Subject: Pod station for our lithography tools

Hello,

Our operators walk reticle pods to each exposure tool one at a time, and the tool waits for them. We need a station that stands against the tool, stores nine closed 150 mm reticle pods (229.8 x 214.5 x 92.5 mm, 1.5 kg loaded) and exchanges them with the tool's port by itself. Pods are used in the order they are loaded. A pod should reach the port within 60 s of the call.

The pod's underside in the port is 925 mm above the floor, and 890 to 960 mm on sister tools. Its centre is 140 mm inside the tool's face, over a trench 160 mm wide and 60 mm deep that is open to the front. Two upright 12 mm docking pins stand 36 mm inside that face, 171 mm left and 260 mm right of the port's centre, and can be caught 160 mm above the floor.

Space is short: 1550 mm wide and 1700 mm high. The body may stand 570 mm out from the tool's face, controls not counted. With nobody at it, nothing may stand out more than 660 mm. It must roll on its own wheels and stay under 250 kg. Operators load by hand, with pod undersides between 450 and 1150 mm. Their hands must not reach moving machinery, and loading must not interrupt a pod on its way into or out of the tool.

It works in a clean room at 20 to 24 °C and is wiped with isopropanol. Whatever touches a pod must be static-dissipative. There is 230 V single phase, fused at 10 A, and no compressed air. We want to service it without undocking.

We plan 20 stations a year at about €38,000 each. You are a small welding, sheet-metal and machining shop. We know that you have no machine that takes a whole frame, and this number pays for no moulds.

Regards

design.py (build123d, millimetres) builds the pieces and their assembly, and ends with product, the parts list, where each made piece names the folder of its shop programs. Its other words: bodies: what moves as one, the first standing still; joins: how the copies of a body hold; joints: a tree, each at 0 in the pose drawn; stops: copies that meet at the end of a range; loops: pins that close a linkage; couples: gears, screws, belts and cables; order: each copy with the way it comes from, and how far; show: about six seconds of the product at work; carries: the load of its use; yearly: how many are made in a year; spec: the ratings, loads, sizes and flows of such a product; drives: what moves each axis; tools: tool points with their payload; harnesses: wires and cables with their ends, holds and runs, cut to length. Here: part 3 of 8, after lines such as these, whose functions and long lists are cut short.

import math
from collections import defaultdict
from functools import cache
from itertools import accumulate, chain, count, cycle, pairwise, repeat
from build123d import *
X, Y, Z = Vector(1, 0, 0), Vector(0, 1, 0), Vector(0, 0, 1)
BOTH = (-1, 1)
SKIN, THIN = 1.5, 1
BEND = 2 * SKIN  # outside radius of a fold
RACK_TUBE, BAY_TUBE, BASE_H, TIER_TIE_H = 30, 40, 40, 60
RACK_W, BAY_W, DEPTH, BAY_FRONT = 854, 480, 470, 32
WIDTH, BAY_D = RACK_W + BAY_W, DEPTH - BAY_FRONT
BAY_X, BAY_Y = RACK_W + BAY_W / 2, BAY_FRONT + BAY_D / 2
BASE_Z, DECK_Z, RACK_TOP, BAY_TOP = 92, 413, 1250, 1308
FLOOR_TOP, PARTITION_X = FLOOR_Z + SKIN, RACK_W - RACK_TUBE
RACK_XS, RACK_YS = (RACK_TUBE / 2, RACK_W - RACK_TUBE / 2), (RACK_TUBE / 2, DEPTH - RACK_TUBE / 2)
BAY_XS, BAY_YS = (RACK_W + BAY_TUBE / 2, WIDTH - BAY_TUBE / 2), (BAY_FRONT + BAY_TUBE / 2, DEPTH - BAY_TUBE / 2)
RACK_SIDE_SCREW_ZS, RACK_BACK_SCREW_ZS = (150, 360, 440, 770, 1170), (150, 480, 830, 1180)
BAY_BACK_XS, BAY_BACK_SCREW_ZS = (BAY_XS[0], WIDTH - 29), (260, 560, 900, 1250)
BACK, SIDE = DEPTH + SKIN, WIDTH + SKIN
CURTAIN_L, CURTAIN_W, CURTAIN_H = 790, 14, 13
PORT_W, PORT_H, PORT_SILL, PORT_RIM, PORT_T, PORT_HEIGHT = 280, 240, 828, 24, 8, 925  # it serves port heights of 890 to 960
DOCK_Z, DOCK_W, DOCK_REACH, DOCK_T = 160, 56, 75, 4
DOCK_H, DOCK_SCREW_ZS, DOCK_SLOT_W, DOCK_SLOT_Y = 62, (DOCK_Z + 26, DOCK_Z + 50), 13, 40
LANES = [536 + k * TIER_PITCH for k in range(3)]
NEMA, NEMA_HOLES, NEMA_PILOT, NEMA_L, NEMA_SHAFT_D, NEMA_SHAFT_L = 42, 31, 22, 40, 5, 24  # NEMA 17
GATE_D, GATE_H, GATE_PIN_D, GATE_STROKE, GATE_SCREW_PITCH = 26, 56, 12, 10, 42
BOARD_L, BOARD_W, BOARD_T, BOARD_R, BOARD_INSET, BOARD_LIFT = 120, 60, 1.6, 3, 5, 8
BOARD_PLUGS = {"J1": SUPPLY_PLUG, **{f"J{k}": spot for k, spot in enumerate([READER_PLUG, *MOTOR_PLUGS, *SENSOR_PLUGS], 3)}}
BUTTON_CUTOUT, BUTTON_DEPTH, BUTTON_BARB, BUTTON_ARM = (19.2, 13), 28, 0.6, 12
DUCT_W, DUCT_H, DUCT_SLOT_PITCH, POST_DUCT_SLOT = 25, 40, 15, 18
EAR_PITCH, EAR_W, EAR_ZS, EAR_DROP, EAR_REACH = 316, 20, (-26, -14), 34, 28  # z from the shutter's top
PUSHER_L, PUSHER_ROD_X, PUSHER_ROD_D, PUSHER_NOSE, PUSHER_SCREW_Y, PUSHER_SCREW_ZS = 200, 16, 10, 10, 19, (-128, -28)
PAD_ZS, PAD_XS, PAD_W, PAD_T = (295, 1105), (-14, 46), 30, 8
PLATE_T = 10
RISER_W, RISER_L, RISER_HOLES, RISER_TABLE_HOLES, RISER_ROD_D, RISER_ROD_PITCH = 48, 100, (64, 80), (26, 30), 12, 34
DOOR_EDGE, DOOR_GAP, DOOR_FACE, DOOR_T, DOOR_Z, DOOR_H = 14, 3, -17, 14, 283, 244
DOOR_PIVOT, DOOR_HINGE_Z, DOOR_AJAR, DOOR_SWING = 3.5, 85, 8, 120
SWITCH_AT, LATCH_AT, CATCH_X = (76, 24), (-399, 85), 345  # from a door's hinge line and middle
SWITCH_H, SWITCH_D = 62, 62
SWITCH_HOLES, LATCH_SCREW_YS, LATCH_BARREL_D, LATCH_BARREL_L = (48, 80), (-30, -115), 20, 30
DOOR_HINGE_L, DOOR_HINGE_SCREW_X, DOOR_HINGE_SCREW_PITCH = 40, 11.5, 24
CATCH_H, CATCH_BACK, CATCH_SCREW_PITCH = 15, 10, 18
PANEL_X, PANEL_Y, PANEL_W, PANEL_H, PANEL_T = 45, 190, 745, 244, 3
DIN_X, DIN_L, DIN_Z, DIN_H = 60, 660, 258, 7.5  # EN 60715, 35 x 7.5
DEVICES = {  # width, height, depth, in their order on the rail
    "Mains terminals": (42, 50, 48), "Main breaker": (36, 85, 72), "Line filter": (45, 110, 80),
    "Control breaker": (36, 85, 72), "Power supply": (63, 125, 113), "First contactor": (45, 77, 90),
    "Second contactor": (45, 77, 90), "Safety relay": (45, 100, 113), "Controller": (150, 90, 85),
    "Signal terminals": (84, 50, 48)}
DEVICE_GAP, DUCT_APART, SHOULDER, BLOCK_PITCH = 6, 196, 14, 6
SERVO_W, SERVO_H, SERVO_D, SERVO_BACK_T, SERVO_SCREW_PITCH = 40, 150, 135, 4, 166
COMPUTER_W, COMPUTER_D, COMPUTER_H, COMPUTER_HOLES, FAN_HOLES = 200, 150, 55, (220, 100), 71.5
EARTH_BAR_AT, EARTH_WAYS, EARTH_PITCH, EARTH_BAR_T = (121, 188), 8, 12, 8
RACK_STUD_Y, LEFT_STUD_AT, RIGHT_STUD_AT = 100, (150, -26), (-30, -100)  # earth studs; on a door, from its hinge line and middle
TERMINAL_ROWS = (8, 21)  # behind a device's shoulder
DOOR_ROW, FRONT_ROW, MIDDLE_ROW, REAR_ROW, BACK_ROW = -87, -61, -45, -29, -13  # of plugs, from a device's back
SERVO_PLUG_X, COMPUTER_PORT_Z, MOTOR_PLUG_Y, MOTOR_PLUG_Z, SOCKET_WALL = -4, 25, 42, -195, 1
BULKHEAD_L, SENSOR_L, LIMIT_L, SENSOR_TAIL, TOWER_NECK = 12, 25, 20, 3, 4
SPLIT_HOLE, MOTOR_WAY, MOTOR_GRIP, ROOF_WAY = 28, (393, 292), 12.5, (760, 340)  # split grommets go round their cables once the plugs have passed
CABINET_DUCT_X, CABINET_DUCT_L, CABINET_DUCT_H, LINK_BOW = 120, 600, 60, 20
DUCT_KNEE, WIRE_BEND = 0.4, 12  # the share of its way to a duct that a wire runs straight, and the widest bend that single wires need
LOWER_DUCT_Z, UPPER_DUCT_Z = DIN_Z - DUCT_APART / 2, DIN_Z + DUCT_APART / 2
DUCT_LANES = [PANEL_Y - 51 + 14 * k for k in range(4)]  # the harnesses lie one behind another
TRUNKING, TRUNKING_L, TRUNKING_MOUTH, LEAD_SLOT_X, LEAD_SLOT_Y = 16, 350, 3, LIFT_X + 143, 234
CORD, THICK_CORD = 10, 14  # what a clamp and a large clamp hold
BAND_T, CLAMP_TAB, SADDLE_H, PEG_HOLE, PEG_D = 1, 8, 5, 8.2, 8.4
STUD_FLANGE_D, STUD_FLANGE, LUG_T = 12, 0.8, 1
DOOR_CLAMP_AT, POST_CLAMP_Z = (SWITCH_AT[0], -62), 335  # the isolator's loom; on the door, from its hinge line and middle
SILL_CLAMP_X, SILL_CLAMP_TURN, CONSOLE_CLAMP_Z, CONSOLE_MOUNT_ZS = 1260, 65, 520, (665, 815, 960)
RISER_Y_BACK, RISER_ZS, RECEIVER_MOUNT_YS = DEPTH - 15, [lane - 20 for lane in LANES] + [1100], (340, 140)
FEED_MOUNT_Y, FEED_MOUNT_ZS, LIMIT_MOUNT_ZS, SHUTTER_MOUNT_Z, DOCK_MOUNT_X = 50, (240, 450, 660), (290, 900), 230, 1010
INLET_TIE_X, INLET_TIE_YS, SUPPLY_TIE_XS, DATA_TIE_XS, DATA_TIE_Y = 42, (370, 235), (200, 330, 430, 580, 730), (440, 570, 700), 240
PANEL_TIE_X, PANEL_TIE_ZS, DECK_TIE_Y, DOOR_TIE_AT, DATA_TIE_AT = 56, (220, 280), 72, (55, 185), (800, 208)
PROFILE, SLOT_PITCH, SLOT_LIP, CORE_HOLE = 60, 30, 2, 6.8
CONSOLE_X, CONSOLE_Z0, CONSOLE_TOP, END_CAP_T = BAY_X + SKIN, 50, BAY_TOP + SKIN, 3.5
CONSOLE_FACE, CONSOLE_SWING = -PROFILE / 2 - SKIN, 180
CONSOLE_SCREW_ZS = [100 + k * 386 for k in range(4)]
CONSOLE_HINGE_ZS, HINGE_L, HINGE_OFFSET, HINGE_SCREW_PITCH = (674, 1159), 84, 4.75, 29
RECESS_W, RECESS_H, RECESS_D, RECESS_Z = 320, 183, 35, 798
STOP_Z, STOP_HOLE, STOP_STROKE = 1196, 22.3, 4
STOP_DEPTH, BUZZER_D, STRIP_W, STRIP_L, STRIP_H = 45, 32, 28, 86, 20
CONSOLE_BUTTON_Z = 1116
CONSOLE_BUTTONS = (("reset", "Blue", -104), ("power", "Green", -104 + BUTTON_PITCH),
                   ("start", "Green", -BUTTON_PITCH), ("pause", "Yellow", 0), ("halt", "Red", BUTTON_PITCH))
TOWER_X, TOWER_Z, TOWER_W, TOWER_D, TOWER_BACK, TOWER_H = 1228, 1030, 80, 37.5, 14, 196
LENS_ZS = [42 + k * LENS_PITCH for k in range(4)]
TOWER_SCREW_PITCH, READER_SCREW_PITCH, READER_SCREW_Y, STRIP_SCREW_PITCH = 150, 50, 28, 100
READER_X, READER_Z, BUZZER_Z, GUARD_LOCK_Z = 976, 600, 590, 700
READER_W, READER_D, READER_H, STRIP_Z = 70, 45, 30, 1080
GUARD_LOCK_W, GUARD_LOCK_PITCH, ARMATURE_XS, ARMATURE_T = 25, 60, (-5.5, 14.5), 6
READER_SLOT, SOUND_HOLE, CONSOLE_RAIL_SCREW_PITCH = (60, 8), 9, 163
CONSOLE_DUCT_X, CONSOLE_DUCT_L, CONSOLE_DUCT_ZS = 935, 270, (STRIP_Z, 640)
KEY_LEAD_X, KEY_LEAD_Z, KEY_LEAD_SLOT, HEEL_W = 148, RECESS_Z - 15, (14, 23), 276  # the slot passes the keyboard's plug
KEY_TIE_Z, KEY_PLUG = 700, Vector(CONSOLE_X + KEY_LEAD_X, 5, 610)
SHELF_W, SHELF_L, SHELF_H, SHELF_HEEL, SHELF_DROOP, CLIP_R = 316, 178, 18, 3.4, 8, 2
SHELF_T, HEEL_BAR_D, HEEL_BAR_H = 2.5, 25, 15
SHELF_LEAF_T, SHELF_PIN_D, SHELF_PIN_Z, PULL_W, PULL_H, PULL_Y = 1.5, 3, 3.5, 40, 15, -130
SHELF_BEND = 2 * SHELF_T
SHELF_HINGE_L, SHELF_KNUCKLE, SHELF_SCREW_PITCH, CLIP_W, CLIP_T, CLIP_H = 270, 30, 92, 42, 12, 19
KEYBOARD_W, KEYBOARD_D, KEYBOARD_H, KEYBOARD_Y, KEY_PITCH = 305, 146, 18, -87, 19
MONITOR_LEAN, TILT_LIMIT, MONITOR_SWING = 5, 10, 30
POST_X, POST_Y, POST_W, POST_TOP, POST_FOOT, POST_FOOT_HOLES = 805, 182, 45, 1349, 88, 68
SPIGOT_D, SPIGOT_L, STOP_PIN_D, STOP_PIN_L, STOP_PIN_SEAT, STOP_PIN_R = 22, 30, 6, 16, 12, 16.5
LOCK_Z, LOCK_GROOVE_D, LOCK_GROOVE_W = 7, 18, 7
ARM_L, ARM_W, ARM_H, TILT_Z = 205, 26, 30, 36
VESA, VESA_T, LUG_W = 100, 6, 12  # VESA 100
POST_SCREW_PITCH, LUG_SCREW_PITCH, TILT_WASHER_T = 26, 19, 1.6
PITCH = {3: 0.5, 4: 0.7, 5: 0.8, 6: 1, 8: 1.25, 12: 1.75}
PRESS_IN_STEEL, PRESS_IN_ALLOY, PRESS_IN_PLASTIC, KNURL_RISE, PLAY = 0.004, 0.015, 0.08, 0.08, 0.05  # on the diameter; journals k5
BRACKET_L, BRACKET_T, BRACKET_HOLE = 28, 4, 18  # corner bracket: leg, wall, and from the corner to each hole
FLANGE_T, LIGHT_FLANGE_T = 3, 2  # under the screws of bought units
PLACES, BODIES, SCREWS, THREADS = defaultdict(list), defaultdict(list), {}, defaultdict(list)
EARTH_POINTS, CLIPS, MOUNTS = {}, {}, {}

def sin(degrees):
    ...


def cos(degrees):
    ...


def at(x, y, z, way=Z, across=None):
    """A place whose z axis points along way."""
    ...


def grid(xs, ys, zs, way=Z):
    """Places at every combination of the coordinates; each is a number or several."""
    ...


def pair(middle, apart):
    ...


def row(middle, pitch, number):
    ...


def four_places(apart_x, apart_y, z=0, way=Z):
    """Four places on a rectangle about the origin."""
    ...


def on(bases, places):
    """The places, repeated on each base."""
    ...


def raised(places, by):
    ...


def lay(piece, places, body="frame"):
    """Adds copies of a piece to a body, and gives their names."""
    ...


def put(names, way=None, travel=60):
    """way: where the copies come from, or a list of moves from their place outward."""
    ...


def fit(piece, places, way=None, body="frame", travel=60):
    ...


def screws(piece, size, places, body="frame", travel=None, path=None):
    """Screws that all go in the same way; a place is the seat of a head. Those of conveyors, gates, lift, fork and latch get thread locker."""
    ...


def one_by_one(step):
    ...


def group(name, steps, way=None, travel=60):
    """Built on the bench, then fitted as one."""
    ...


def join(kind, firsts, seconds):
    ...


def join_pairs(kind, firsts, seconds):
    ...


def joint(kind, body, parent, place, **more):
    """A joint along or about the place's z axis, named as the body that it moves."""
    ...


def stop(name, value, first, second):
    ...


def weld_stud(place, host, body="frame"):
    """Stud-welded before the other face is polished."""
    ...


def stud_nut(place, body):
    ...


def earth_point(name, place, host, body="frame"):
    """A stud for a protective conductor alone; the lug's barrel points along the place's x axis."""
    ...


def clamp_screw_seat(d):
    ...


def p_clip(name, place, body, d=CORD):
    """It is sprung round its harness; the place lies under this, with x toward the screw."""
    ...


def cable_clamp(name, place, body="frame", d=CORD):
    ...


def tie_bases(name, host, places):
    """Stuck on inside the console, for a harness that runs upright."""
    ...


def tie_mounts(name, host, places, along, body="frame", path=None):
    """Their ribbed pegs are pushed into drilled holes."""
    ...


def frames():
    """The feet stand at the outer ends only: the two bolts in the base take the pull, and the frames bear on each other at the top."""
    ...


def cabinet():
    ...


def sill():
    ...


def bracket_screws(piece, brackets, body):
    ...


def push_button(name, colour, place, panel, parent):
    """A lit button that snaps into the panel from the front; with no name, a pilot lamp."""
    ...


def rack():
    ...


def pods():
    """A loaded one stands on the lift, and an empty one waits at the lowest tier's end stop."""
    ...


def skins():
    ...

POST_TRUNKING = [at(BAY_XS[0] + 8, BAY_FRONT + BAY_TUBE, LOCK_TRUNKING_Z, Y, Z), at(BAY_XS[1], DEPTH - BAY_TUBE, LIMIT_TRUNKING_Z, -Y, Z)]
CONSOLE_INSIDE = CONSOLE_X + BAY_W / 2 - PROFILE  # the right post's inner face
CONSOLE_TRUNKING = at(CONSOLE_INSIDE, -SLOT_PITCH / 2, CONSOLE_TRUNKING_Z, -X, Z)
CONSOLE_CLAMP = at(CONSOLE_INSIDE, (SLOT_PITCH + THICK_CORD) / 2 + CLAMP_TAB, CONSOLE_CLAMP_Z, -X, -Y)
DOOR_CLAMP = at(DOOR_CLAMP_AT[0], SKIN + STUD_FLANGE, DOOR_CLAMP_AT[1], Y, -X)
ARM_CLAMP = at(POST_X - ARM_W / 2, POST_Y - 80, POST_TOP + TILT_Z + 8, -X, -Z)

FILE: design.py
def cable_fixings():
    risers, rear = lay("Trunking", POST_TRUNKING), DEPTH - BAY_TUBE
    join_pairs("glue", risers, ["Bay left front post-1", "Bay right rear post-1"])
    return [
        put(risers[:1], [10 * Y, 80 * X, -150 * Y]), put(risers[1:], X),
        *(tie_mounts(f"riser {k}", "Rack right rear post-1", grid(PARTITION_X, RISER_Y_BACK, z, -X), Z) for k, z in enumerate(RISER_ZS, 1)),
        tie_mounts("receiver", "Rack right top tie-1", grid(PARTITION_X, RECEIVER_MOUNT_YS, RACK_TOP - RACK_TUBE / 2, -X), Y, path=[-15 * X, -60 * Z, DEPTH * Y]),
        tie_mounts("shutter", "Bay left rear post-1", grid(BAY_XS[0] - 6, rear, SHUTTER_MOUNT_Z, -Y), Z, path=[-15 * Y, 60 * X, -DEPTH * Y]),
        tie_mounts("dock", "Bay cross rail-1", grid(DOCK_MOUNT_X, BAY_YS[1], PAD_ZS[0] + BAY_TUBE / 2), X),
        *(tie_mounts(f"limits {k}", "Bay right rear post-1", grid(BAY_XS[1], rear, z, -Y), Z) for k, z in enumerate(LIMIT_MOUNT_ZS, 1)),
        tie_mounts("lift feed", "Bay right front post-1", grid(WIDTH - BAY_TUBE, FEED_MOUNT_Y, FEED_MOUNT_ZS, -X), Z),
        *cable_clamp("isolator post", at(RACK_TUBE, RACK_TUBE - 6, POST_CLAMP_Z, X, -Y)),
        *cable_clamp("console sill", Pos(SILL_CLAMP_X, BAY_YS[0], FLOOR_TOP) * Rot(0, 0, -SILL_CLAMP_TURN), d=THICK_CORD),
        fit("Motor grommet", [at(PARTITION_X, *MOTOR_WAY, X)], -X, travel=20)]


def rack_back():
    """It closes the rack once the last cables are in."""
    return [fit("Roof grommet", [at(*ROOF_WAY, RACK_TOP + SKIN, -Z)], Z, travel=20), *cable_clamp("monitor", ARM_CLAMP, "monitor swing"),
            fit("Rack back skin", [at(0, BACK, BASE_Z, -Y)], Y), screws("Rack back screw", "ISO7380 M4x8", grid(RACK_XS, BACK, RACK_BACK_SCREW_ZS, Y)),
            fit("Dock bracket", grid(BAY_BACK_XS, BACK, DOCK_Z), Y), screws("Dock screw", "ISO7380 M5x16", grid(BAY_BACK_XS, BACK + DOCK_T, DOCK_SCREW_ZS, Y))]


def seals():
    """Self-adhesive: foam behind the cabinet's doors and between the port and the tool, a rubber lip behind the console."""
    cabinet_seal, console_seal = lay("Cabinet seal", [at(RACK_W / 2, 0, DOOR_Z, -Y)]), lay("Console seal", [at(BAY_X, BAY_FRONT, BASE_Z, -Y)])
    port_seal = lay("Port seal", raised(PLACES["Port frame"], PORT_T))
    join("glue", cabinet_seal, ["Rack left front post-1", "Rack right front post-1", "Rack front sill rail-1", "Cabinet floor-1"])
    join("glue", console_seal, ["Bay left front post-1", "Bay right front post-1", "Bay front top rail-1"])
    join("glue", port_seal, ["Port frame-1"])
    return [put(cabinet_seal + console_seal, -Y), put(port_seal, Y)]


def cabinet_door(name, side, ajar, fittings):
    """side: -1 for the left door, 1 for the right."""
    line = Pos(RACK_W / 2 + side * (RACK_W / 2 - DOOR_EDGE + DOOR_PIVOT), DOOR_FACE, DOOR_Z)
    door, knuckles = line * Rot(0, 0, side * ajar), [at(0, 0, z, -side * Z, -side * X) for z in pair(0, 2 * DOOR_HINGE_Z)]
    pan, leaves = lay(name.capitalize(), [door], name), lay("Door hinge leaf", on([door], knuckles), name)
    strike = lay("Door strike", [door * at(-side * CATCH_X, SKIN, DECK_Z - RACK_TUBE - CATCH_H / 2 - DOOR_Z, Y)], name)
    join("weld", leaves + strike, pan)  # spot welds
    # Open, it swings freely; shut, its magnetic catch holds it
    joint("hinge", name, "frame", line * at(0, 0, 0, side * Z), range=[-ajar, DOOR_SWING - ajar], holds_by="hand",
          **({"after": {"left door": 45, "door latch": 90}} if side > 0 else {}))  # the turned cam lies behind the left door
    (stud_x, stud_z), lug = (RIGHT_STUD_AT, Z) if side > 0 else (LEFT_STUD_AT, -X)
    hinges, earth = on([line], knuckles), earth_point(name, door * at(stud_x, SKIN, stud_z, Y, lug), pan, name)
    feet, pins = lay("Door hinge foot", hinges), lay("Door hinge pin", [Pos(hinge.position - DOOR_HINGE_L / 2 * Z) for hinge in hinges])
    join_pairs("press", pins, feet)
    stop(name, DOOR_SWING - ajar, leaves[0], feet[0])
    stop(name, -ajar, strike[0], f"Door catch-{BOTH.index(side) + 1}")
    return [put(feet, -Y), screws("Door hinge screw", "ISO7380 M4x10", on(hinges, grid(DOOR_HINGE_SCREW_X, -DOOR_FACE - LIGHT_FLANGE_T, pair(0, DOOR_HINGE_SCREW_PITCH), -Y))),
            *group(name, [put(pan), put(strike, Y), put(leaves, side * X), *earth, *fittings(door)], -Y, 120), *one_by_one(put(pins, -Z, 45))]


def main_switch(door):
    place = [door * at(SWITCH_AT[0], 0, SWITCH_AT[1], -Y)]
    out = Plane(place[0]).z_dir
    joint("hinge", "main switch", "left door", place[0], range=[0, 90], holds_by=["Switch handle-1", "Switch body-1"])
    stud = door * DOOR_CLAMP * clamp_screw_seat(CORD)
    return [weld_stud(stud * Pos(0, 0, -2 * BAND_T - STUD_FLANGE), ["Left door-1"], "left door"),
            p_clip("isolator door", door * DOOR_CLAMP, "left door"), stud_nut(stud, "left door"),
            put(lay("Switch plate", place, "left door") + lay("Switch handle", place, "main switch"), out), fit("Switch body", place, -out, "left door"),
            screws("Switch screw", "ISO7380 M4x12", on(place, four_places(*SWITCH_HOLES, -SKIN - 4.5, -Z)), "left door")]


def door_latch(door):
    place = [door * at(LATCH_AT[0], 0, LATCH_AT[1], -Y)]
    joint("hinge", "door latch", "right door", place[0], range=[0, 90], holds_by=["Latch lever-1", "Latch housing-1"])
    return [put(lay("Latch housing", place, "right door") + lay("Latch lever", place, "door latch"), -Y, 80),
            screws("Latch screw", "ISO7380 M4x6", on(place, grid(0, LATCH_SCREW_YS, -SKIN, -Z)), "right door")]


def latch_cam():
    """Set behind the sill rail, through the left doorway."""
    cam, way = raised(PLACES["Latch lever"], DOOR_FACE - RACK_TUBE - 3.2), [14 * Y, -40 * Z, -150 * X, -100 * Y]
    return [fit("Latch cam", cam, way, "door latch"), screws("Cam screw", "ISO7380 M5x10", on(cam, [at(0, 0, 0, -Z)]), "door latch", path=way)]


def keyboard_shelf():
    """Its heel rests on the console panel; folded up, its clip meets the magnet."""
    heel = SHELF_BEND + (SHELF_H - SHELF_BEND) * sin(SHELF_DROOP) - (SHELF_HEEL + SHELF_BEND) * cos(SHELF_DROOP)
    line = Pos(CONSOLE_X, CONSOLE_FACE - heel, RECESS_Z + SHELF_PIN_Z)
    shelf, up = [line * Rot(SHELF_DROOP, 0, 0)], Z.rotate(Axis.X, SHELF_DROOP)
    tray, leaf = lay("Keyboard shelf", shelf, "shelf"), lay("Shelf hinge leaf", shelf, "shelf")
    clip = lay("Shelf clip", on(shelf, [Pos(0, -SHELF_L + BEND, -1)]), "shelf")
    board = on(shelf, [Pos(0, KEYBOARD_Y, SHELF_T - SHELF_H)])
    keyboard = lay("Keyboard", board, "shelf")
    pull = lay("Shelf pull", on(shelf, [Pos(0, PULL_Y, -SHELF_H)]), "shelf")
    join("weld", leaf + clip + pull, tray)  # spot welds
    join("glue", keyboard, tray)  # foam tape
    joint("hinge", "shelf", "console", line * at(0, 0, 0, -X), range=[0, 90 + SHELF_DROOP], holds_by="hand")
    stop("shelf", 0, tray[0], "Console panel-1")
    stop("shelf", 90 + SHELF_DROOP, clip[0], "Shelf magnet-1")
    return [*group("shelf", [put(tray), put(clip, up), put(pull, -up), put(leaf + lay("Shelf hinge foot", [line], "console"), up), put(keyboard, up)], -Y),
            screws("Shelf hinge screw", "ISO7380 M5x10", on([line], grid(pair(0, SHELF_SCREW_PITCH), 10, SHELF_LEAF_T - SHELF_PIN_Z)), "console", 50)]


def console_panel():
    panel, behind = lay("Console panel", [at(CONSOLE_X, -PROFILE / 2, CONSOLE_Z0, -Y)], "console"), [at(0, 0, -SKIN, -Z)]
    recess = lay("Keyboard recess", [Pos(CONSOLE_X, RECESS_D + SKIN - PROFILE / 2, RECESS_Z + RECESS_H / 2) * Rot(0, 0, 180)], "console")
    bar = lay("Heel bar", [Pos(CONSOLE_X, -PROFILE / 2, RECESS_Z - SKIN)], "console")
    join("weld", recess, panel)  # laser-welded from behind, as the bar is
    join("weld", bar, recess + panel)
    places = [at(CONSOLE_X + x, CONSOLE_FACE, CONSOLE_BUTTON_Z, -Y) for _, _, x in CONSOLE_BUTTONS]
    buttons = [n for (name, colour, _), place in zip(CONSOLE_BUTTONS, places) for n in push_button(f"{name} button", colour, place, panel, "console")]
    guard, tower = [at(CONSOLE_X, CONSOLE_FACE, STOP_Z, -Y)], [Pos(TOWER_X, CONSOLE_FACE, TOWER_Z)]
    joint("slide", "stop button", "console", guard[0], range=[-STOP_STROKE, 0])
    ledge = [Pos(READER_X, -PROFILE / 2, READER_Z - READER_H / 2)]
    bracket, buzzer = lay("Reader bracket", ledge, "console"), lay("Buzzer", [at(CONSOLE_X, -PROFILE / 2, BUZZER_Z, Y)], "console")
    join("weld", bracket, panel)
    join("glue", buzzer, panel)  # by its adhesive ring
    ducts = lay("Console duct", grid(CONSOLE_DUCT_X, -PROFILE / 2, CONSOLE_DUCT_ZS, Y), "console")
    join("glue", ducts, panel)
    magnet = [at(CONSOLE_X, RECESS_D - PROFILE / 2, RECESS_Z + SHELF_PIN_Z - KEYBOARD_Y + KEYBOARD_D / 2 + 6, -Y)]
    return [
        put(panel), put(recess + bracket, Y), put(bar, Y), *earth_point("console", at(TOWER_X - 50, -PROFILE / 2, TOWER_Z - 15, Y), panel, "console"),
        put(buzzer, Y), put(buttons, -Y), fit("Stop guard", guard, -Y, "console"),
        put(lay("Stop button body", guard, "console") + lay("Stop button head", guard, "stop button"), -Y, 100),
        fit("Stop button nut", on(guard, behind), Y, "console"),
        put(lay("Signal light", tower, "console") + lay("Signal lens", on(tower, grid(0, 0, LENS_ZS)), "console"), -Y),
        screws("Signal light screw", "ISO7380 M4x10", on(tower, grid(0, SKIN, pair(TOWER_H / 2, TOWER_SCREW_PITCH), Y)), "console"),
        fit("Barcode reader", ledge, Y, "console"),
        screws("Reader screw", "ISO7380 M3x6", on(ledge, grid(pair(0, READER_SCREW_PITCH), READER_SCREW_Y, -SKIN, -Z)), "console"),
        fit("Shelf magnet", magnet, -Y, "console"), screws("Magnet screw", "ISO7380 M4x8", on(magnet, behind), "console"),
        fit("Keyboard grommet", [at(CONSOLE_X + KEY_LEAD_X, CONSOLE_FACE, KEY_LEAD_Z, Y)], -Y, "console"), put(ducts, Y),
        tie_bases("keyboard", *panel, grid(CONSOLE_X + KEY_LEAD_X, -PROFILE / 2, KEY_TIE_Z, Y))]


def console():
    """The console is the bay's door: a frame of slotted profiles, hinged on the right."""
    inner, edge, slot = BAY_W - 2 * PROFILE, BAY_W - SLOT_PITCH, SLOT_PITCH / 2
    post_xs, rail_zs = pair(CONSOLE_X, BAY_W - PROFILE), (CONSOLE_Z0 + slot, CONSOLE_TOP - slot)
    brackets = [at(CONSOLE_X + side * inner / 2, slot, z + way.Z * slot, way, -side * X) for z, way in zip(rail_zs, (Z, -Z)) for side in BOTH]
    hinges = grid(SIDE + HINGE_OFFSET, PROFILE / 2 + 1, CONSOLE_HINGE_ZS)
    door_leaf, frame_leaf = (on(hinges, grid(LIGHT_FLANGE_T - HINGE_OFFSET, side * (slot + 1), row(0, HINGE_SCREW_PITCH, 3), X)) for side in BOTH)
    in_posts = grid(pair(CONSOLE_X, edge), CONSOLE_FACE, CONSOLE_SCREW_ZS, -Y)
    in_rails = grid(row(CONSOLE_X, CONSOLE_RAIL_SCREW_PITCH, 3), CONSOLE_FACE, rail_zs, -Y)
    lock = [at(post_xs[0] + slot, PROFILE / 2, GUARD_LOCK_Z, Y)]
    strip, trunking = [at(post_xs[1] - PROFILE / 2, -slot, STRIP_Z, -X)], lay("Trunking", [CONSOLE_TRUNKING], "console")
    lock_screws, strip_screws = (on(place, grid(0, pair(0, STRIP_SCREW_PITCH), FLANGE_T)) for place in (lock, strip))
    post_seats = (raised(in_posts, -SKIN) + raised(door_leaf, -LIGHT_FLANGE_T) + raised(lock_screws + strip_screws, -FLANGE_T)
                  + on(brackets, [at(0, 0, BRACKET_HOLE, X)]) + [CONSOLE_CLAMP * Pos(THICK_CORD / 2 + CLAMP_TAB, 0, 0)])
    rail_seats = raised(in_rails, -SKIN) + on(brackets, [Pos(BRACKET_HOLE, 0, 0)])
    post_nuts, rail_nuts = (lay("Slot nut", [at(*p.position, Plane(p).z_dir, along) for p in seats], "console") for seats, along in ((post_seats, Z), (rail_seats, X)))
    posts, caps = lay("Console post", grid(post_xs, 0, CONSOLE_Z0), "console"), lay("Post cap", grid(post_xs, 0, CONSOLE_TOP - END_CAP_T), "console")
    join_pairs("press", caps, posts)
    join("glue", trunking, posts[1:])
    # Open, it swings freely; shut, the guard lock holds it with 500 N while the station runs, and with 30 N when the power is off
    joint("hinge", "console", "frame", hinges[0], range=[0, CONSOLE_SWING], holds_by="hand", after={"swing lock": 180, "monitor swing": MONITOR_SWING})
    stop("console", 0, "Lock armature-1", "Guard lock-1")
    door = [
        fit("Console rail", [at(CONSOLE_X - inner / 2, 0, z, X, side * Y) for z, side in zip(rail_zs, BOTH)], body="console"),
        put(rail_nuts, X, inner), put(posts[:1], -X), put(posts[1:], X), put(post_nuts, Z, CONSOLE_TOP),
        fit("Corner bracket", brackets, Y, "console"), *bracket_screws("Console bracket screw", brackets, "console"), put(caps, Z),
        fit("Console terminals", strip, -X, "console"), screws("Terminal strip screw", "ISO7380 M5x10", strip_screws, "console"), put(trunking, -X),
        *group("console panel", console_panel(), -Y, 80), screws("Console screw", "ISO7380 M5x10", in_posts + in_rails, "console"),
        *cable_clamp("console post", CONSOLE_CLAMP, "console", THICK_CORD),
        tie_bases("console", posts[1], grid(CONSOLE_INSIDE, slot, CONSOLE_MOUNT_ZS, -X)), *keyboard_shelf(),
        fit("Lock armature", lock, Y, "console"), screws("Armature screw", "ISO7380 M5x10", lock_screws, "console")]
    return [fit("Guard lock", [Pos(RACK_W + BAY_TUBE, BAY_YS[0], GUARD_LOCK_Z)], X),
            screws("Guard lock screw", "ISO7380 M4x35", grid(RACK_W + BAY_TUBE + GUARD_LOCK_W, BAY_YS[0] + 4, pair(GUARD_LOCK_Z, GUARD_LOCK_PITCH), X)),
            *group("console", door, -Y, 100),
            put(lay("Console hinge foot", hinges) + lay("Console hinge leaf", hinges, "console"), X),
            screws("Hinge post screw", "ISO7380 M5x16", frame_leaf), screws("Console hinge screw", "ISO7380 M5x10", door_leaf, "console")]


def tilt_gap():
    """From the tilt axis to the monitor plate, which meets the arm's square tip at each limit."""
    return ARM_H / 2 * (cos(TILT_LIMIT) + sin(TILT_LIMIT))


def monitor():
    foot, hub = [Pos(POST_X, POST_Y, RACK_TOP + SKIN)], Pos(POST_X, POST_Y, POST_TOP)
    knuckle = hub * Pos(-ARM_W / 2, -ARM_L, TILT_Z)
    plate = [knuckle * Pos(-TILT_WASHER_T - LUG_W / 2, 0, 0) * Rot(-MONITOR_LEAN, 0, 0) * Pos(0, -tilt_gap() - VESA_T, 0)]
    lever = hub * at(0, LOCK_GROOVE_D / 2, LOCK_Z, Y)
    pin = lay("Swing pin", [hub * Pos(-STOP_PIN_R, 0, -STOP_PIN_SEAT)])
    join("press", pin, ["Monitor post-1"])
    joint("hinge", "monitor swing", "frame", hub * Rot(180, 0, 0), range=[0, MONITOR_SWING], after={"swing lock": 180}, holds_by=["Swing lever-1", "Monitor post-1"])
    joint("screw", "swing lock", "monitor swing", lever, range=[0, 14 * 360], pitch=PITCH[6], comes_out=True)
    joint("hinge", "monitor tilt", "monitor swing", knuckle * at(0, 0, 0, X), range=pair(MONITOR_LEAN, 2 * TILT_LIMIT), holds_by=["Tilt washer-1", "Monitor lug-1"])
    return [
        *group("monitor post", [fit("Monitor foot", foot), fit("Monitor post", raised(foot, PLATE_T), Z),
                                screws("Post screw", "ISO4762 M6x16", on(foot, grid(0, pair(0, POST_SCREW_PITCH), 6.5, -Z))), put(pin, Z)], Z),
        screws("Monitor foot screw", "ISO7380 M5x20", on(foot, grid(pair(0, POST_FOOT_HOLES), pair(0, POST_FOOT_HOLES), PLATE_T))),
        fit("Monitor arm", [hub], Z, "monitor swing"), fit("Swing lever", [lever], Y, "swing lock"),
        *group("monitor", [fit("Monitor plate", plate, body="monitor tilt"), fit("Monitor lug", on(plate, [Pos(0, VESA_T, 0)]), Y, "monitor tilt"),
                           screws("Lug screw", "ISO7380 M5x12", on(plate, grid(0, VESA_T / 2, pair(0, LUG_SCREW_PITCH), -Y)), "monitor tilt"),
                           put(lay("Monitor case", plate, "monitor tilt") + lay("Monitor screen", plate, "monitor tilt"), -Y),
                           screws("Monitor screw", "ISO7380 M4x12", on(plate, grid(pair(0, VESA), VESA_T, pair(0, VESA), Y)), "monitor tilt")], -Y),
        fit("Tilt washer", [knuckle * at(0, 0, 0, -X)], Z, "monitor swing"), fit("Tilt washer", [knuckle * at(ARM_W, 0, 0, X)], X, "monitor swing"),
        screws("Tilt screw", "ISO4762 M8x50", [knuckle * at(ARM_W + TILT_WASHER_T, 0, 0, X)], "monitor tilt"),
        fit("Tilt nut", [knuckle * at(-TILT_WASHER_T - LUG_W, 0, 0, -X)], -X, "monitor tilt", 15)]  # it locks the screw in the lug


def rivet_nuts():
    """They give a full thread in the tubes to the screws that carry doors, lock, monitor and docking brackets."""
    steps = []
    for piece, heads, grip, tubes in (
            ("Small rivet nut", PLACES["Door hinge screw"], LIGHT_FLANGE_T, 4 * ["Rack right front post-1"] + 4 * ["Rack left front post-1"]),
            ("Small rivet nut", PLACES["Guard lock screw"], GUARD_LOCK_W, 2 * ["Bay left front post-1"]),
            ("Rivet nut", PLACES["Hinge post screw"], LIGHT_FLANGE_T + SKIN, 6 * ["Bay right front post-1"]),
            ("Rivet nut", PLACES["Dock screw"], DOCK_T + SKIN, 2 * ["Bay left rear post-1", "Bay right rear post-1"]),
            ("Rivet nut", PLACES["Monitor foot screw"][1::2], PLATE_T + SKIN, 2 * ["Rack right top tie-1"])):
        nuts = lay(piece, raised(heads, -grip))
        join_pairs("stake", nuts, tubes)
        steps.append(put(nuts, Plane(heads[0]).z_dir, 15))
    return steps


FRAMES = frames()
FITTINGS = [*cabinet(), *rack(), *sill(), *pods(), *cable_fixings(), *skins(), *seals(), *console(), *monitor(), *rack_back(),
            *cabinet_door("right door", 1, 0, door_latch), *latch_cam(), *cabinet_door("left door", -1, DOOR_AJAR, main_switch)]
ORDER = [*FRAMES, *rivet_nuts(), *FITTINGS]

# ---------------------------------------------------------------- Wiring
# Only the trays' white cables and the monitor's grey loom lie in the open


def shoulder(name, side, x, y):
    """A place on the lower (-1) or upper (1) face of a device on the rail."""
    return at(x, y, side * DEVICES[name][1] / 2, side * Z)


def clamps(name, pitch, above, below):
    """A device's terminals by their marks; above and below: its rows, from the front."""
    return {mark: shoulder(name, side, x, SHOULDER - DEVICES[name][2] + y) for side, rows in zip(BOTH, (below, above))
            for y, marks in zip(TERMINAL_ROWS, rows) for mark, x in zip(marks.split(), row(0, pitch, len(marks.split())))}


def blocks(name, number):
    """Numbered terminal blocks: a leads to c, and b to d."""
    a, b, c, d = (" ".join(f"{k + 1}{entry}" for k in range(number)) for entry in "abcd")
    return clamps(name, BLOCK_PITCH, (a, b), (c, d))


def headers(name, side, *sockets):
    """A device's sockets for pluggable terminals, each (name, poles, x, y)."""
    return {socket: (f"pluggable 3.81 {poles}", shoulder(name, side, x, y)) for socket, poles, x, y in sockets}


TERMINALS = {  # where ferrules go in, in each unit's own coordinates
    "Mains terminals": blocks("Mains terminals", 5),  # L, N, PE, and L and N behind the filter; all four entries of a block are one
    "Main breaker": clamps("Main breaker", 18, ["1 3"], ["2 4"]),
    "Line filter": clamps("Line filter", 12, ["L' N'"], ["L N PE"]),
    "Control breaker": clamps("Control breaker", 8, ["1 2 3 4", "IN GND"], []),
    "Power supply": clamps("Power supply", 8, ["V+ V-1 V-2 V-3"], ["L N PE"]),
    **{name: clamps(name, 10, ["1 3 5 21", "A1 A2"], ["2 4 6 22"]) for name in ("First contactor", "Second contactor")},
    # Upper deck, bridged: 1 to 3 control, 4 to 6 computer, 7 and 8 sensors, 9 and 10 motors, all over 0 V. 11 and 12 are the bus, 13 and 14 earth.
    "Signal terminals": blocks("Signal terminals", 14),
    "Earth bar": {str(k + 1): Pos(x, 0, EARTH_BAR_T) for k, x in enumerate(row(0, EARTH_PITCH, EARTH_WAYS))},
    "Switch body": dict(zip("2413", (at(x, side * SWITCH_H / 2, 17 - SWITCH_D, side * Y) for side in BOTH for x in pair(0, 14)))),
    "Stop button body": dict(zip(("11", "12", "21", "22"), four_places(8, 8, -STOP_DEPTH, -Z)))}
SOCKETS = {  # kind and mouth, in each unit's own coordinates; x runs along the pins
    "Controller": {
        **headers("Controller", 1, *((f"trays {k + 1}", 11, x, MIDDLE_ROW) for k, x in enumerate(row(6, 45, len(LANES)))), ("emitter", 2, -68, MIDDLE_ROW),
                  ("handshake", 8, 20, REAR_ROW), ("gates", 6, 28, BACK_ROW), ("receiver", 4, 60, BACK_ROW)),
        **headers("Controller", -1, ("console", 16, -35, MIDDLE_ROW), ("shutter", 5, 20, MIDDLE_ROW), ("supply", 7, -10, REAR_ROW), ("bus", 2, 35, REAR_ROW)),
        "network": ("RJ45", shoulder("Controller", 1, -28, REAR_ROW)), "drive": ("RJ45", at(55, -DEVICES["Controller"][2], 18, -Y))},
    "Safety relay": {
        **headers("Safety relay", 1, ("doors", 8, 0, DOOR_ROW), ("outputs", 9, 0, FRONT_ROW)),
        **headers("Safety relay", -1, ("console", 5, 0, MIDDLE_ROW), ("lock", 5, -10, REAR_ROW), ("shutter", 4, 11, REAR_ROW),
                  ("dock", 4, -10, BACK_ROW), ("supply", 4, 11, BACK_ROW))},
    "Servo drive": {
        "motor": ("pluggable 5.08 6", at(SERVO_PLUG_X, -SERVO_D, -18, -Y, Z)), "encoder": ("D-sub 9", at(SERVO_PLUG_X, -SERVO_D, 20, -Y, Z)),
        "command": ("RJ45", at(SERVO_PLUG_X, -SERVO_D, 54, -Y)), "control": ("pluggable 3.81 5", at(SERVO_PLUG_X, -16, SERVO_H / 2)),
        "mains": ("pluggable 5.08 3", at(SERVO_PLUG_X, -120, -SERVO_H / 2, -Z, Y)), "limits": ("pluggable 3.81 9", at(SERVO_PLUG_X, -82, -SERVO_H / 2, -Z, Y))},
    "Computer": {name: (kind, at(side * COMPUTER_W / 2, y, COMPUTER_PORT_Z, side * X)) for name, kind, side, y in (
        ("supply", "pluggable 5.08 2", -1, -55), ("network", "RJ45", -1, -25), ("tool", "RJ45", -1, 20),
        ("keyboard", "USB-A", 1, -55), ("reader", "D-sub 9", 1, -20), ("monitor", "HDMI", 1, 35))},
    "Lift motor case": {name: (kind, at(x, MOTOR_PLUG_Y, MOTOR_PLUG_Z, -Z)) for name, kind, x in (("power", "M17 7", -11), ("encoder", "M12 8", 13))},
    "Console terminals": {
        "feed": ("D-sub 25", at(STRIP_W / 2 + 6, 0, STRIP_H / 2, X)), "lower": ("pluggable 3.81 6", at(0, STRIP_L / 2, 12, Y)),
        **{name: (f"pluggable 3.81 {poles}", at(x, y, STRIP_H, Z, Y)) for name, poles, x, y in (("buttons", 12, 6.5, 0), ("stop", 4, -6.5, 0), ("light", 5, -6.5, -30))}},
    "Monitor case": {"video": ("HDMI", at(-80, 0, -15, Y)), "supply": ("barrel", at(-80, 0, -40, Y))},
    **{piece: {"": socket} for piece, *socket in (
        ("Stepper case", "JST PH 6", at(NEMA / 2 + 5, 0, 6 - NEMA_L, X)), ("Gate solenoid", "JST XH 2", at(0, GATE_D / 2 + 3.5, 30, Y)),
        ("Cabinet fan", "JST XH 2", at(-43.5, 0, 25, Z, Y)), ("Tool socket", "M12 8", at(0, 0, -BULKHEAD_L - 9, -Z)),
        ("Guard lock", "M12 5", at(GUARD_LOCK_W / 2, 1, -GUARD_LOCK_PITCH / 2 - 19, -Z)), ("Shutter cylinder", "M12 5", at(EAR_REACH / 2, 0, -PUSHER_L - 9, -Z)),
        ("Dock switch", "M8 4", Pos(0, 0, 35)), ("Barcode reader", "M8 4", at(READER_W / 2 + 7, 18, READER_H / 2, X)),
        *((f"Curtain {name}", "M8 4", at(side * (45 - CURTAIN_L / 2), side * CURTAIN_W, CURTAIN_H / 2, side * Y)) for name, side in zip(("receiver", "emitter"), BOTH)),
        ("Lamp body", "JST XH 2", at(0, 0, -BUTTON_DEPTH, -Z)),
        *((f"{colour} button body", "JST XH 4", at(0, 0, -BUTTON_DEPTH, -Z)) for _, colour, _ in CONSOLE_BUTTONS))},  # contact on 1 and 2, lamp on 3 and 4
    "Riser case": {name: (kind, at(RISER_W / 2, y, -30, X)) for name, kind, y in (("motor", "M8 4", 0), ("switches", "M8 3", 25))}}
FLAT_PLUGS = {  # pitch, width beyond the poles, thickness, depth in the socket, length behind its mouth
    "JST XH": (2.5, 2.5, 5.9, 5, 2.8), "JST PH": (2, 2, 4.7, 4.5, 2.4), "pluggable 3.81": (3.81, 1, 11.2, 6, 10), "pluggable 5.08": (5.08, 0.3, 15.2, 8, 10),
    "D-sub": (1.38, 4.5, 8.5, 6, 34), "RJ45": (0, 11.9, 6.8, 13, 22), "USB-A": (0, 12.5, 5.1, 12, 24), "HDMI": (0, 14, 4.6, 9, 30)}
ROUND_PLUGS = {"M8": (8, 7, 30), "M12": (12, 9, 40), "M17": (17, 10, 52), "barrel": (8.6, 9.5, 24)}  # the socket's diameter, then as above

# Wires and cables, each with its diameter
FINE, COIL, SIGNAL, CONTROL, FEED = ("0.14 mm2", 1), ("AWG24 flex", 1.4), ("0.25 mm2", 1.45), ("0.5 mm2 flex", 1.7), ("0.75 mm2", 2.3)
POWER, HEAVY = ("1.5 mm2 flex", 3), ("2.5 mm2 flex", 3.7)
MAINS_CABLE, SUPPLY_CABLE, PAIR_CABLE = ("black 3x1.5 cable", 7.1), ("grey 2x0.5 cable", 5), ("black 2x0.25 twisted pair cable", 4.2)
SENSOR_CABLE, FLEXING_CABLE, SWITCH_CABLE = ("black 3x0.14 cable", 3.5), ("black 3x0.14 flex cable", 3.5), ("yellow 4x0.25 cable", 4.8)
LOCK_CABLE, CYLINDER_CABLE, UNIT_CABLE = ("yellow 5x0.25 cable", 5.2), ("black 5x0.34 cable", 5.6), ("black 4x0.25 cable", 4.8)
BOARD_CABLE, CHAIN_CABLE = ("grey 6x0.5 screened twisted pair cable", 7.2), ("grey 6x0.5 screened twisted pair chain cable", 7.2)
MOTOR_CABLE, ENCODER_CABLE = ("orange 6x0.5 screened servo cable 600 V", 7.2), ("green 4x0.25 screened twisted pair cable", 5.3)
READER_CABLE, SERIAL_CABLE = ("black 4x0.14 screened twisted pair cable", 4.4), ("grey 3x0.14 screened robot cable", 4)
HANDSHAKE_CABLE, PATCH_CABLE, VIDEO_CABLE = ("grey 8x0.14 cable", 4.9), ("blue Cat6 patch cable", 5), ("grey HDMI cable", 5.5)
KEYBOARD_CABLE, USB_CABLE = ("black USB cable", 2.8), ("black USB robot cable", 4.5)

TRAY_CABLE, BUTTON_CABLE, LAMP_CABLE = ("white 12x0.14 cable", 5.6), ("white 4x0.14 cable", 3.6), ("white 2x0.14 cable", 3.2)
STEPPER_CABLE, STOP_CABLE, CONSOLE_CABLE = ("grey 4x0.25 cable", 4.3), ("yellow 5x0.25 robot cable", 5.2), ("grey 16x0.14 robot cable", 6.5)
DIN_47100 = "white brown green yellow grey pink blue red black violet grey-pink red-blue white-green brown-green white-yellow yellow-brown"
IEC_60947 = "brown white blue black grey"  # core colours, in their order
AC, DC, EARTH, WINDINGS = "black blue green-yellow", "red white-blue", "green-yellow", "blue red black green"
PHASES, STOP_NETS, LIGHT_NETS = ("B2", "B1", "A1", "A2"), "TEST_1 STOP_1 TEST_2 STOP_2", "LIGHT_RED LIGHT_AMBER LIGHT_GREEN LIGHT_BLUE"
SIGNAL_AMPS, MAINS_AMPS, PHASE_AMPS = 0.05, 3, 1.2
HARNESSES, WAYS, TIE_POINTS = [], [], defaultdict(list)

to = dict  # in a way: on from the point before, to these coordinates


def placed(copy):
    """A copy's piece and place."""
    piece, number = copy.rsplit("-", 1)
    return piece, PLACES[piece][int(number) - 1]


def last(piece):
    return f"{piece}-{len(PLACES[piece])}"


def inside(trunking):
    return (placed(trunking)[1] * Pos(0, 0, TRUNKING / 2)).position


def route(*way):
    """The points of a way."""
    points = []
    for step in way:
        points.append(Vector(*(step.get(axis, v) for axis, v in zip("xyz", points[-1]))) if isinstance(step, dict) else step)
    return points


def rounded(points, radius):
    """A way with an arc at each corner."""
    eased = [points[0]]
    for a, b, c in zip(points, points[1:], points[2:]):
        half = (b - a).get_angle(c - b) / 2
        reach = min(radius * sin(half) / cos(half), *((p - b).length / (1 if isinstance(p, Spot) else 2) for p in (a, c)))
        eased += [b + ((a - b).normalized() * (1 - t) ** 2 + (c - b).normalized() * t ** 2) * reach / (1 - 2 * t * (1 - t) * (1 - cos(half))) for t in row(0.5, 0.25, 5)]
    return [*eased, points[-1]]


def tied_height(diameters):
    """Of a tied bundle's middle: up to three lie side by side, and a few more in two layers."""
    return round(max(diameters) / 2 + 0.2 if len(diameters) < 4 else (0.45 if len(diameters) < 8 else 0.6) * math.hypot(*diameters), 1)


class Spot(Vector):
    """An end or a hold, where a free length starts; it carries conductors, each a diameter and a bend radius."""

    def __init__(self, name, point, out, pins=None, carries=()):
        super().__init__(*point)
        self.name, self.out, self.pins, self.carries = name, out, pins, list(carries)

    @property
    def bend(self):
        return max((radius for _, radius in self.carries), default=0)


class Harness:
    """Its ends come first, then what connects them, then its holds and runs; outside: its cover outside the ducts."""

    def __init__(self, name, after, **outside):
        self.ends, self.holds, self.runs, self.wires, self.cables, self.carries, self.outside = {}, {}, [], [], [], [], outside
        HARNESSES.append({"name": name, "after": after, "ends": self.ends, "holds": self.holds, "runs": self.runs, "wires": self.wires, "cables": self.cables})

    def end(self, copy, name, by, place, length=0, **more):
        """place: in the copy's own coordinates; length: of the plug or terminal."""
        piece, own = placed(copy)
        plane, name = Plane(own * place), f"{copy if PLACES[piece][1:] else piece} {name}".strip()
        self.ends[name] = {"on": copy, "by": by, "at": list(plane.origin), "out": list(plane.z_dir), "row": list(plane.x_dir), **more}
        start = plane.z_dir * length if "exit" not in more else plane.z_dir * 0.6 * length + Vector(more["exit"]) * 7
        return Spot(name, plane.origin + start, plane.z_dir, more.get("pins"))

    def plug(self, copy, socket="", **more):
        by, place = SOCKETS[placed(copy)[0]][socket]
        usual = {"fitted_in_place": True, "keyed": "coding pins"} if by.startswith("pluggable") else {"keyed": "marker sleeve"}
        return self.end(copy, socket, by, place, plug_sizes(by)[-1], **{**usual, **more})

    def lead(self, copy, place):
        return self.end(copy, "", "lead", place)

    def terminals(self, piece, marks, **more):
        own, places = PLACES[piece][0], {mark: TERMINALS[piece][mark] for mark in marks.split()}
        middle, first = sum((place.position for place in places.values()), Vector()) / len(places), marks.split()[0]
        return self.end(last(piece), first, "ferrule", at(*middle, Plane(places[first]).z_dir), 5,
                        pins={mark: list((own * place).position) for mark, place in places.items()}, **more)

    def ring(self, name, **more):
        copy, size, place = EARTH_POINTS[name]
        return self.end(copy, name, f"ring M{size}", placed(copy)[1].inverse() * place * at(0, 0, 0, X, Z), 11, **more)

    def board(self, copy, ref):
        mouth = Plane(placed(copy)[1] * Pos(*BOARD_PLUGS[ref], BOARD_T + (17 if ref == "J1" else 10)))
        self.ends[f"{copy} {ref}"] = {"board": copy, "ref": ref, "keyed": "marker sleeve"}
        return Spot(f"{copy} {ref}", mouth.origin, mouth.z_dir)

    def splice(self, name, point, along, body="frame"):
        self.ends[name] = {"by": "splice", "at": list(point), "along": list(along), "body": body}
        return Spot(name, point, along)

    def inline(self, name, by, point, out, mates, body):
        self.ends[name] = {"by": by, "at": list(point), "out": list(out), "mates": mates, "body": body}
        return Spot(name, point + out * plug_sizes(by)[-1], out)

    def connect(self, conductor, first, second, nets="", colours=DIN_47100, *amps):
        """A wire or core for each net. An end stands alone, for its pins in turn, or with the pins it uses; amps: of the first nets, the rest are signals."""
        (kind, d), (a, pins_a), (b, pins_b) = conductor, *((end[0], end[1].split()) if isinstance(end, tuple) else (end, end.pins or count(1)) for end in (first, second))
        cores = [[net, str(pin_a), str(pin_b), colour, 0 if colour == EARTH else load]
                 for net, pin_a, pin_b, colour, load in zip(nets.split(), pins_a, pins_b, cycle(colours.split()), chain(amps, repeat(SIGNAL_AMPS)))]
        if "cable" in kind:
            self.cables.append({"kind": kind, "d": d, "from": a.name, "to": b.name, **({"cores": cores} if cores else {"amps": 2 * SIGNAL_AMPS})})
            sizes = [(d, d * (5.8 if "screened" in kind else 3.8 if cores else 4.8))]
        else:
            self.wires += [[net, f"{a.name}.{pin_a}", f"{b.name}.{pin_b}", f"{kind} {colour}", load] for net, pin_a, pin_b, colour, load in cores]
            sizes = len(cores) * [(d, 2.8 * d)]
        for carrier in (a, b, self):
            carrier.carries += sizes

    def hold(self, kind, point, along, carries=(), **how):
        name = f"{kind} {len(self.holds) + 1}"
        self.holds[name] = {**how, "at": list(point), "along": list(along)}
        return Spot(name, point, along, carries=carries)

    def breakout(self, x, y, z, along):
        return self.hold("breakout", (x, y, z), along)

    def clamp(self, copy, place):
        plane = Plane(placed(copy)[1] * place)
        return self.hold("clamp", plane.origin, plane.z_dir, by=copy)

    def clip(self, name):
        copy, d = CLIPS[name]
        return self.clamp(copy, at(0, 0, d / 2 + BAND_T, Y))

    def ties(self, copy, places, along, *ends):
        """Ties on a face of a copy, round all that goes to these ends, or round the whole harness."""
        (piece, own), carries = placed(copy), [size for end in ends for size in end.carries] or self.carries
        height, planes = tied_height([d for d, _ in carries]), [Plane(place) for place in places]
        TIE_POINTS[piece] += [own.inverse() * at(*plane.origin, plane.z_dir, along) for plane in planes]
        return [self.hold("tie", plane.origin + plane.z_dir * height, along, carries, tie=copy) for plane in planes]

    def mounts(self, name, *ends):
        return [self.ties(copy, raised([placed(copy)[1]], SADDLE_H), Plane(placed(copy)[1]).x_dir, *ends)[0] for copy in MOUNTS[name]]

    def run(self, *way, **more):
        """It is cut to the length of its way; stiff cables find their own curve between the holds."""
        first, *rest = route(*way)
        via, stretch, widest = [first.name], [first], max(radius for _, radius in self.carries)
        for point in rest:
            if (point - stretch[-1]).length > PLAY:
                stretch.append(point)
            if isinstance(point, Spot):
                WAYS.append(rounded(stretch, min(spot.bend or widest for spot in (stretch[0], point)) if "dressed" in more else widest))
                led = stretch[1:-1] if "dressed" in more else [b for a, b in pairwise(WAYS[-1]) if min((b - a).length, (b - point).length) > 5]
                via += [math.ceil(sum((b - a).length for a, b in pairwise(WAYS[-1])) - PLAY), *map(list, led), point.name]
                stretch = [point]
        self.runs.append({"via": via, **({} if "in" in more else self.outside), **more})

    def dress(self, *way, duct=None, **more):
        """A run that is bent by hand along its way."""
        self.run(*way, dressed=True, **({"in": duct} if duct else {}), **more)

    def hang(self, length, *way, **more):
        """A free length across a joint."""
        first, *points, second = route(*way)
        self.runs.append({"via": [first.name, length, *map(list, points), second.name], **more})

    def comb(self, duct, lane, rightward, leftward, all_ducted=False):
        """Joins ways that end in a duct, and go on along one of its lanes to the right or to the left."""
        def meeting(way, side):
            bend, aside = next(point.bend for point in reversed(way) if isinstance(point, Spot)), abs(way[-1].Y - lane) > 1
            x = side * math.ceil((side * way[-1].X + (1 + aside) * (bend + 4)) / DUCT_SLOT_PITCH) * DUCT_SLOT_PITCH
            return x, way + aside * [Vector(x - side * 8, lane, way[-1].Z)]

        ways = sorted((meeting(route(*way), side) for side, some in zip(BOTH, (leftward, rightward)) for way in some), key=lambda met: met[0])
        z, xs = ways[0][1][-1].Z, [x for x, _ in ways[1:-1]]
        breakouts = {x: self.breakout(x, lane, z, X) for x in sorted(set(xs))}
        for x, (_, way) in zip([xs[0], *xs, xs[-1]], ways):
            ducted = all_ducted or abs(x - way[-1].X) > sum((b - a).length for a, b in pairwise(way)) + DUCT_W
            self.dress(*way, breakouts[x], duct=duct if ducted else None)
        if len(breakouts) > 1:
            self.dress(*breakouts.values(), duct=duct)


def plug_sizes(kind):
    return next(sizes for family, sizes in (FLAT_PLUGS | ROUND_PLUGS).items() if kind.startswith(family))


def drops(lane, *ends):
    """The ways from ends on the rail's devices into the duct that they face: wires go to its lane, cables straight in."""
    ways = []
    for end in ends:
        z, in_front = DIN_Z + end.out.Z * DUCT_APART / 2, end.Y < PANEL_Y - CABINET_DUCT_H
        knee = to(z=end.Z + DUCT_KNEE * (z - end.Z))
        ways.append([end, knee, to(y=lane), to(z=z)] if in_front else [end, to(z=z)] if end.bend > WIRE_BEND else [end, knee, to(y=lane, z=z)])
    return ways


def link(name, conductor, first, second, lean, *cores):
    """Wires that go straight from one device's terminals to another's, in a bow; lean: how far this stands behind them."""
    loom = Harness(name, last("Servo drive screw"), cover="sleeve")
    a, b = loom.terminals(*first), loom.terminals(*second)
    loom.connect(conductor, a, b, *cores)
    loom.dress(a, a + a.out * LINK_BOW + lean * Y, to(x=b.X, y=b.Y + lean), b)


def mains_wiring():
    """On the plate, the mains keeps to the left half of the lower duct, which holds no signal."""
    loom, lane = Harness("Plate mains", last("Servo drive screw"), cover="sleeve"), DUCT_LANES[0]
    blocks_, bar = loom.terminals("Mains terminals", "4c 5c 4d 5d"), loom.terminals("Earth bar", "3 4")
    breaker, contactor = loom.terminals("Main breaker", "2 4"), loom.terminals("First contactor", "2 4")
    line, supply = loom.terminals("Line filter", "L N PE"), loom.terminals("Power supply", "L N PE")
    loom.connect(POWER, breaker, line, "L2 N2", AC, MAINS_AMPS, MAINS_AMPS)
    loom.connect(POWER, (blocks_, "4c 5c"), supply, "L3 N3", AC, 1.2, 1.2)
    loom.connect(POWER, (blocks_, "4d 5d"), contactor, "L3 N3", AC, 2, 2)
    for way, unit in zip("34", (line, supply)):
        loom.connect(POWER, (bar, way), (unit, "PE"), "PE", EARTH)
    loom.comb("Lower duct-1", lane, [*drops(lane, blocks_, breaker), [bar, to(y=lane), to(z=LOWER_DUCT_Z)]], drops(lane, line, supply, contactor))
    link("Filter link", POWER, ("Line filter", "L' N'"), ("Mains terminals", "4b 5b"), 0, "L3 N3", AC, MAINS_AMPS, MAINS_AMPS)
    link("Contactor mains link", POWER, ("First contactor", "1 3"), ("Second contactor", "1 3"), -10, "L4 N4", AC, 2, 2)
    link("Contactor control link", FEED, ("First contactor", "6 22"), ("Second contactor", "6 22"), -10, "+24V_K1 CHECK_LINK", "red violet", 4)

    loom = Harness("Main earth", last("Electrical plate screw"))
    bar, block_, stud = loom.terminals("Earth bar", "1 2"), loom.terminals("Mains terminals", "3d"), loom.ring("rack")
    loom.connect(HEAVY, block_, (bar, "2"), "PE", EARTH)
    loom.connect(HEAVY, (bar, "1"), stud, "PE", EARTH)
    loom.dress(bar, bar - 11 * Y, block_)
    loom.dress(bar, bar - 11 * Y, to(x=stud.X), to(z=stud.Z + 2), stud)

    loom = Harness("Inlet", "@cabinet side 1")  # its bow lets the side swing out
    inlet, blocks_ = loom.lead("Mains inlet-1", at(0, 0, -BULKHEAD_L, -Z)), loom.terminals("Mains terminals", "1c 2c 3c")
    loom.connect(MAINS_CABLE, inlet, blocks_, "L N PE", "brown blue green-yellow", MAINS_AMPS, MAINS_AMPS)
    rear, front = loom.ties("Cabinet floor-1", grid(INLET_TIE_X, INLET_TIE_YS, FLOOR_TOP), Y)
    loom.run(inlet, inlet + 90 * X, to(x=rear.X, y=inlet.Y + 40, z=rear.Z), rear, front,
             front - 15 * Y, to(x=RACK_TUBE, y=PANEL_Y + 10), to(y=blocks_.Y), to(x=blocks_.X), blocks_)

    loom = Harness("Drive supply", last("Electrical plate screw"))  # along the floor, clear of the signals; the right door's earth goes with it
    contactor, bar = loom.terminals("Second contactor", "2 4"), loom.terminals("Earth bar", "7 8")
    drive, stud = loom.plug("Servo drive-1", "mains"), loom.ring("right door", after="Door hinge pin-2")
    loom.connect(POWER, contactor, drive, "L5 N5", AC, 2, 2)
    loom.connect(HEAVY, (bar, "7"), (drive, "3"), "PE", EARTH)
    loom.connect(HEAVY, (bar, "8"), stud, "PE", EARTH)
    left = loom.ties("Cabinet floor-1", grid(SUPPLY_TIE_XS[:2], drive.Y, FLOOR_TOP), X, bar)
    right = loom.ties("Cabinet floor-1", grid(SUPPLY_TIE_XS[2:], drive.Y, FLOOR_TOP), X)
    hinge, = loom.ties("Cabinet partition-1", grid(PARTITION_X, *DOOR_TIE_AT, -X), Z, stud)
    loom.dress(bar, to(y=drive.Y), to(z=left[0].Z), *left, right[0])
    loom.dress(contactor, contactor - 20 * Z, to(y=drive.Y, z=right[0].Z), *right, to(x=drive.X), drive, cover="sleeve")
    loom.dress(right[-1], to(x=hinge.X, y=hinge.Y), hinge)
    loom.hang(170, hinge, hinge + (-15, -5, 50), stud + (-15, 15, 40), stud)

    loom = Harness("Isolator", last("Door hinge pin"), cover="sleeve")  # orange wires stay live when it is off
    blocks_, breaker = loom.terminals("Mains terminals", "1a 2a 3a"), loom.terminals("Main breaker", "1 3")
    line, load, stud = loom.terminals("Switch body", "1 3"), loom.terminals("Switch body", "2 4"), loom.ring("left door")
    loom.connect(POWER, blocks_, line, "L N", "orange", MAINS_AMPS, MAINS_AMPS)
    loom.connect(POWER, load, breaker, "L1 N1", AC, MAINS_AMPS, MAINS_AMPS)
    loom.connect(HEAVY, (blocks_, "3a"), stud, "PE", EARTH)
    post, leaf, door = loom.clip("isolator post"), loom.clip("isolator door"), Plane(PLACES["Left door"][0])
    both = loom.breakout(blocks_.X, breaker.Y - 30, breaker.Z + 20, Y)
    for end in (blocks_, breaker):
        loom.dress(end, to(z=both.Z), both + 12 * Y, both)
    loom.dress(both, both - 15 * Y, post + (0, 35, 25), to(y=post.Y), post)
    loom.hang(255, post, to(y=post.Y + 10, z=leaf.Z - 35), leaf + (-10, 20, -45), leaf, cover="sleeve")
    loom.dress(leaf, leaf + 14 * Z, load - 12 * Z, load)
    loom.dress(leaf, leaf + 16 * Z, leaf + 16 * Z + door.y_dir * SWITCH_D, to(z=line.Z + 14), to(x=line.X, y=line.Y), line)
    loom.dress(leaf, leaf + 16 * Z, stud + stud.out * 14 + door.y_dir * 6, stud)
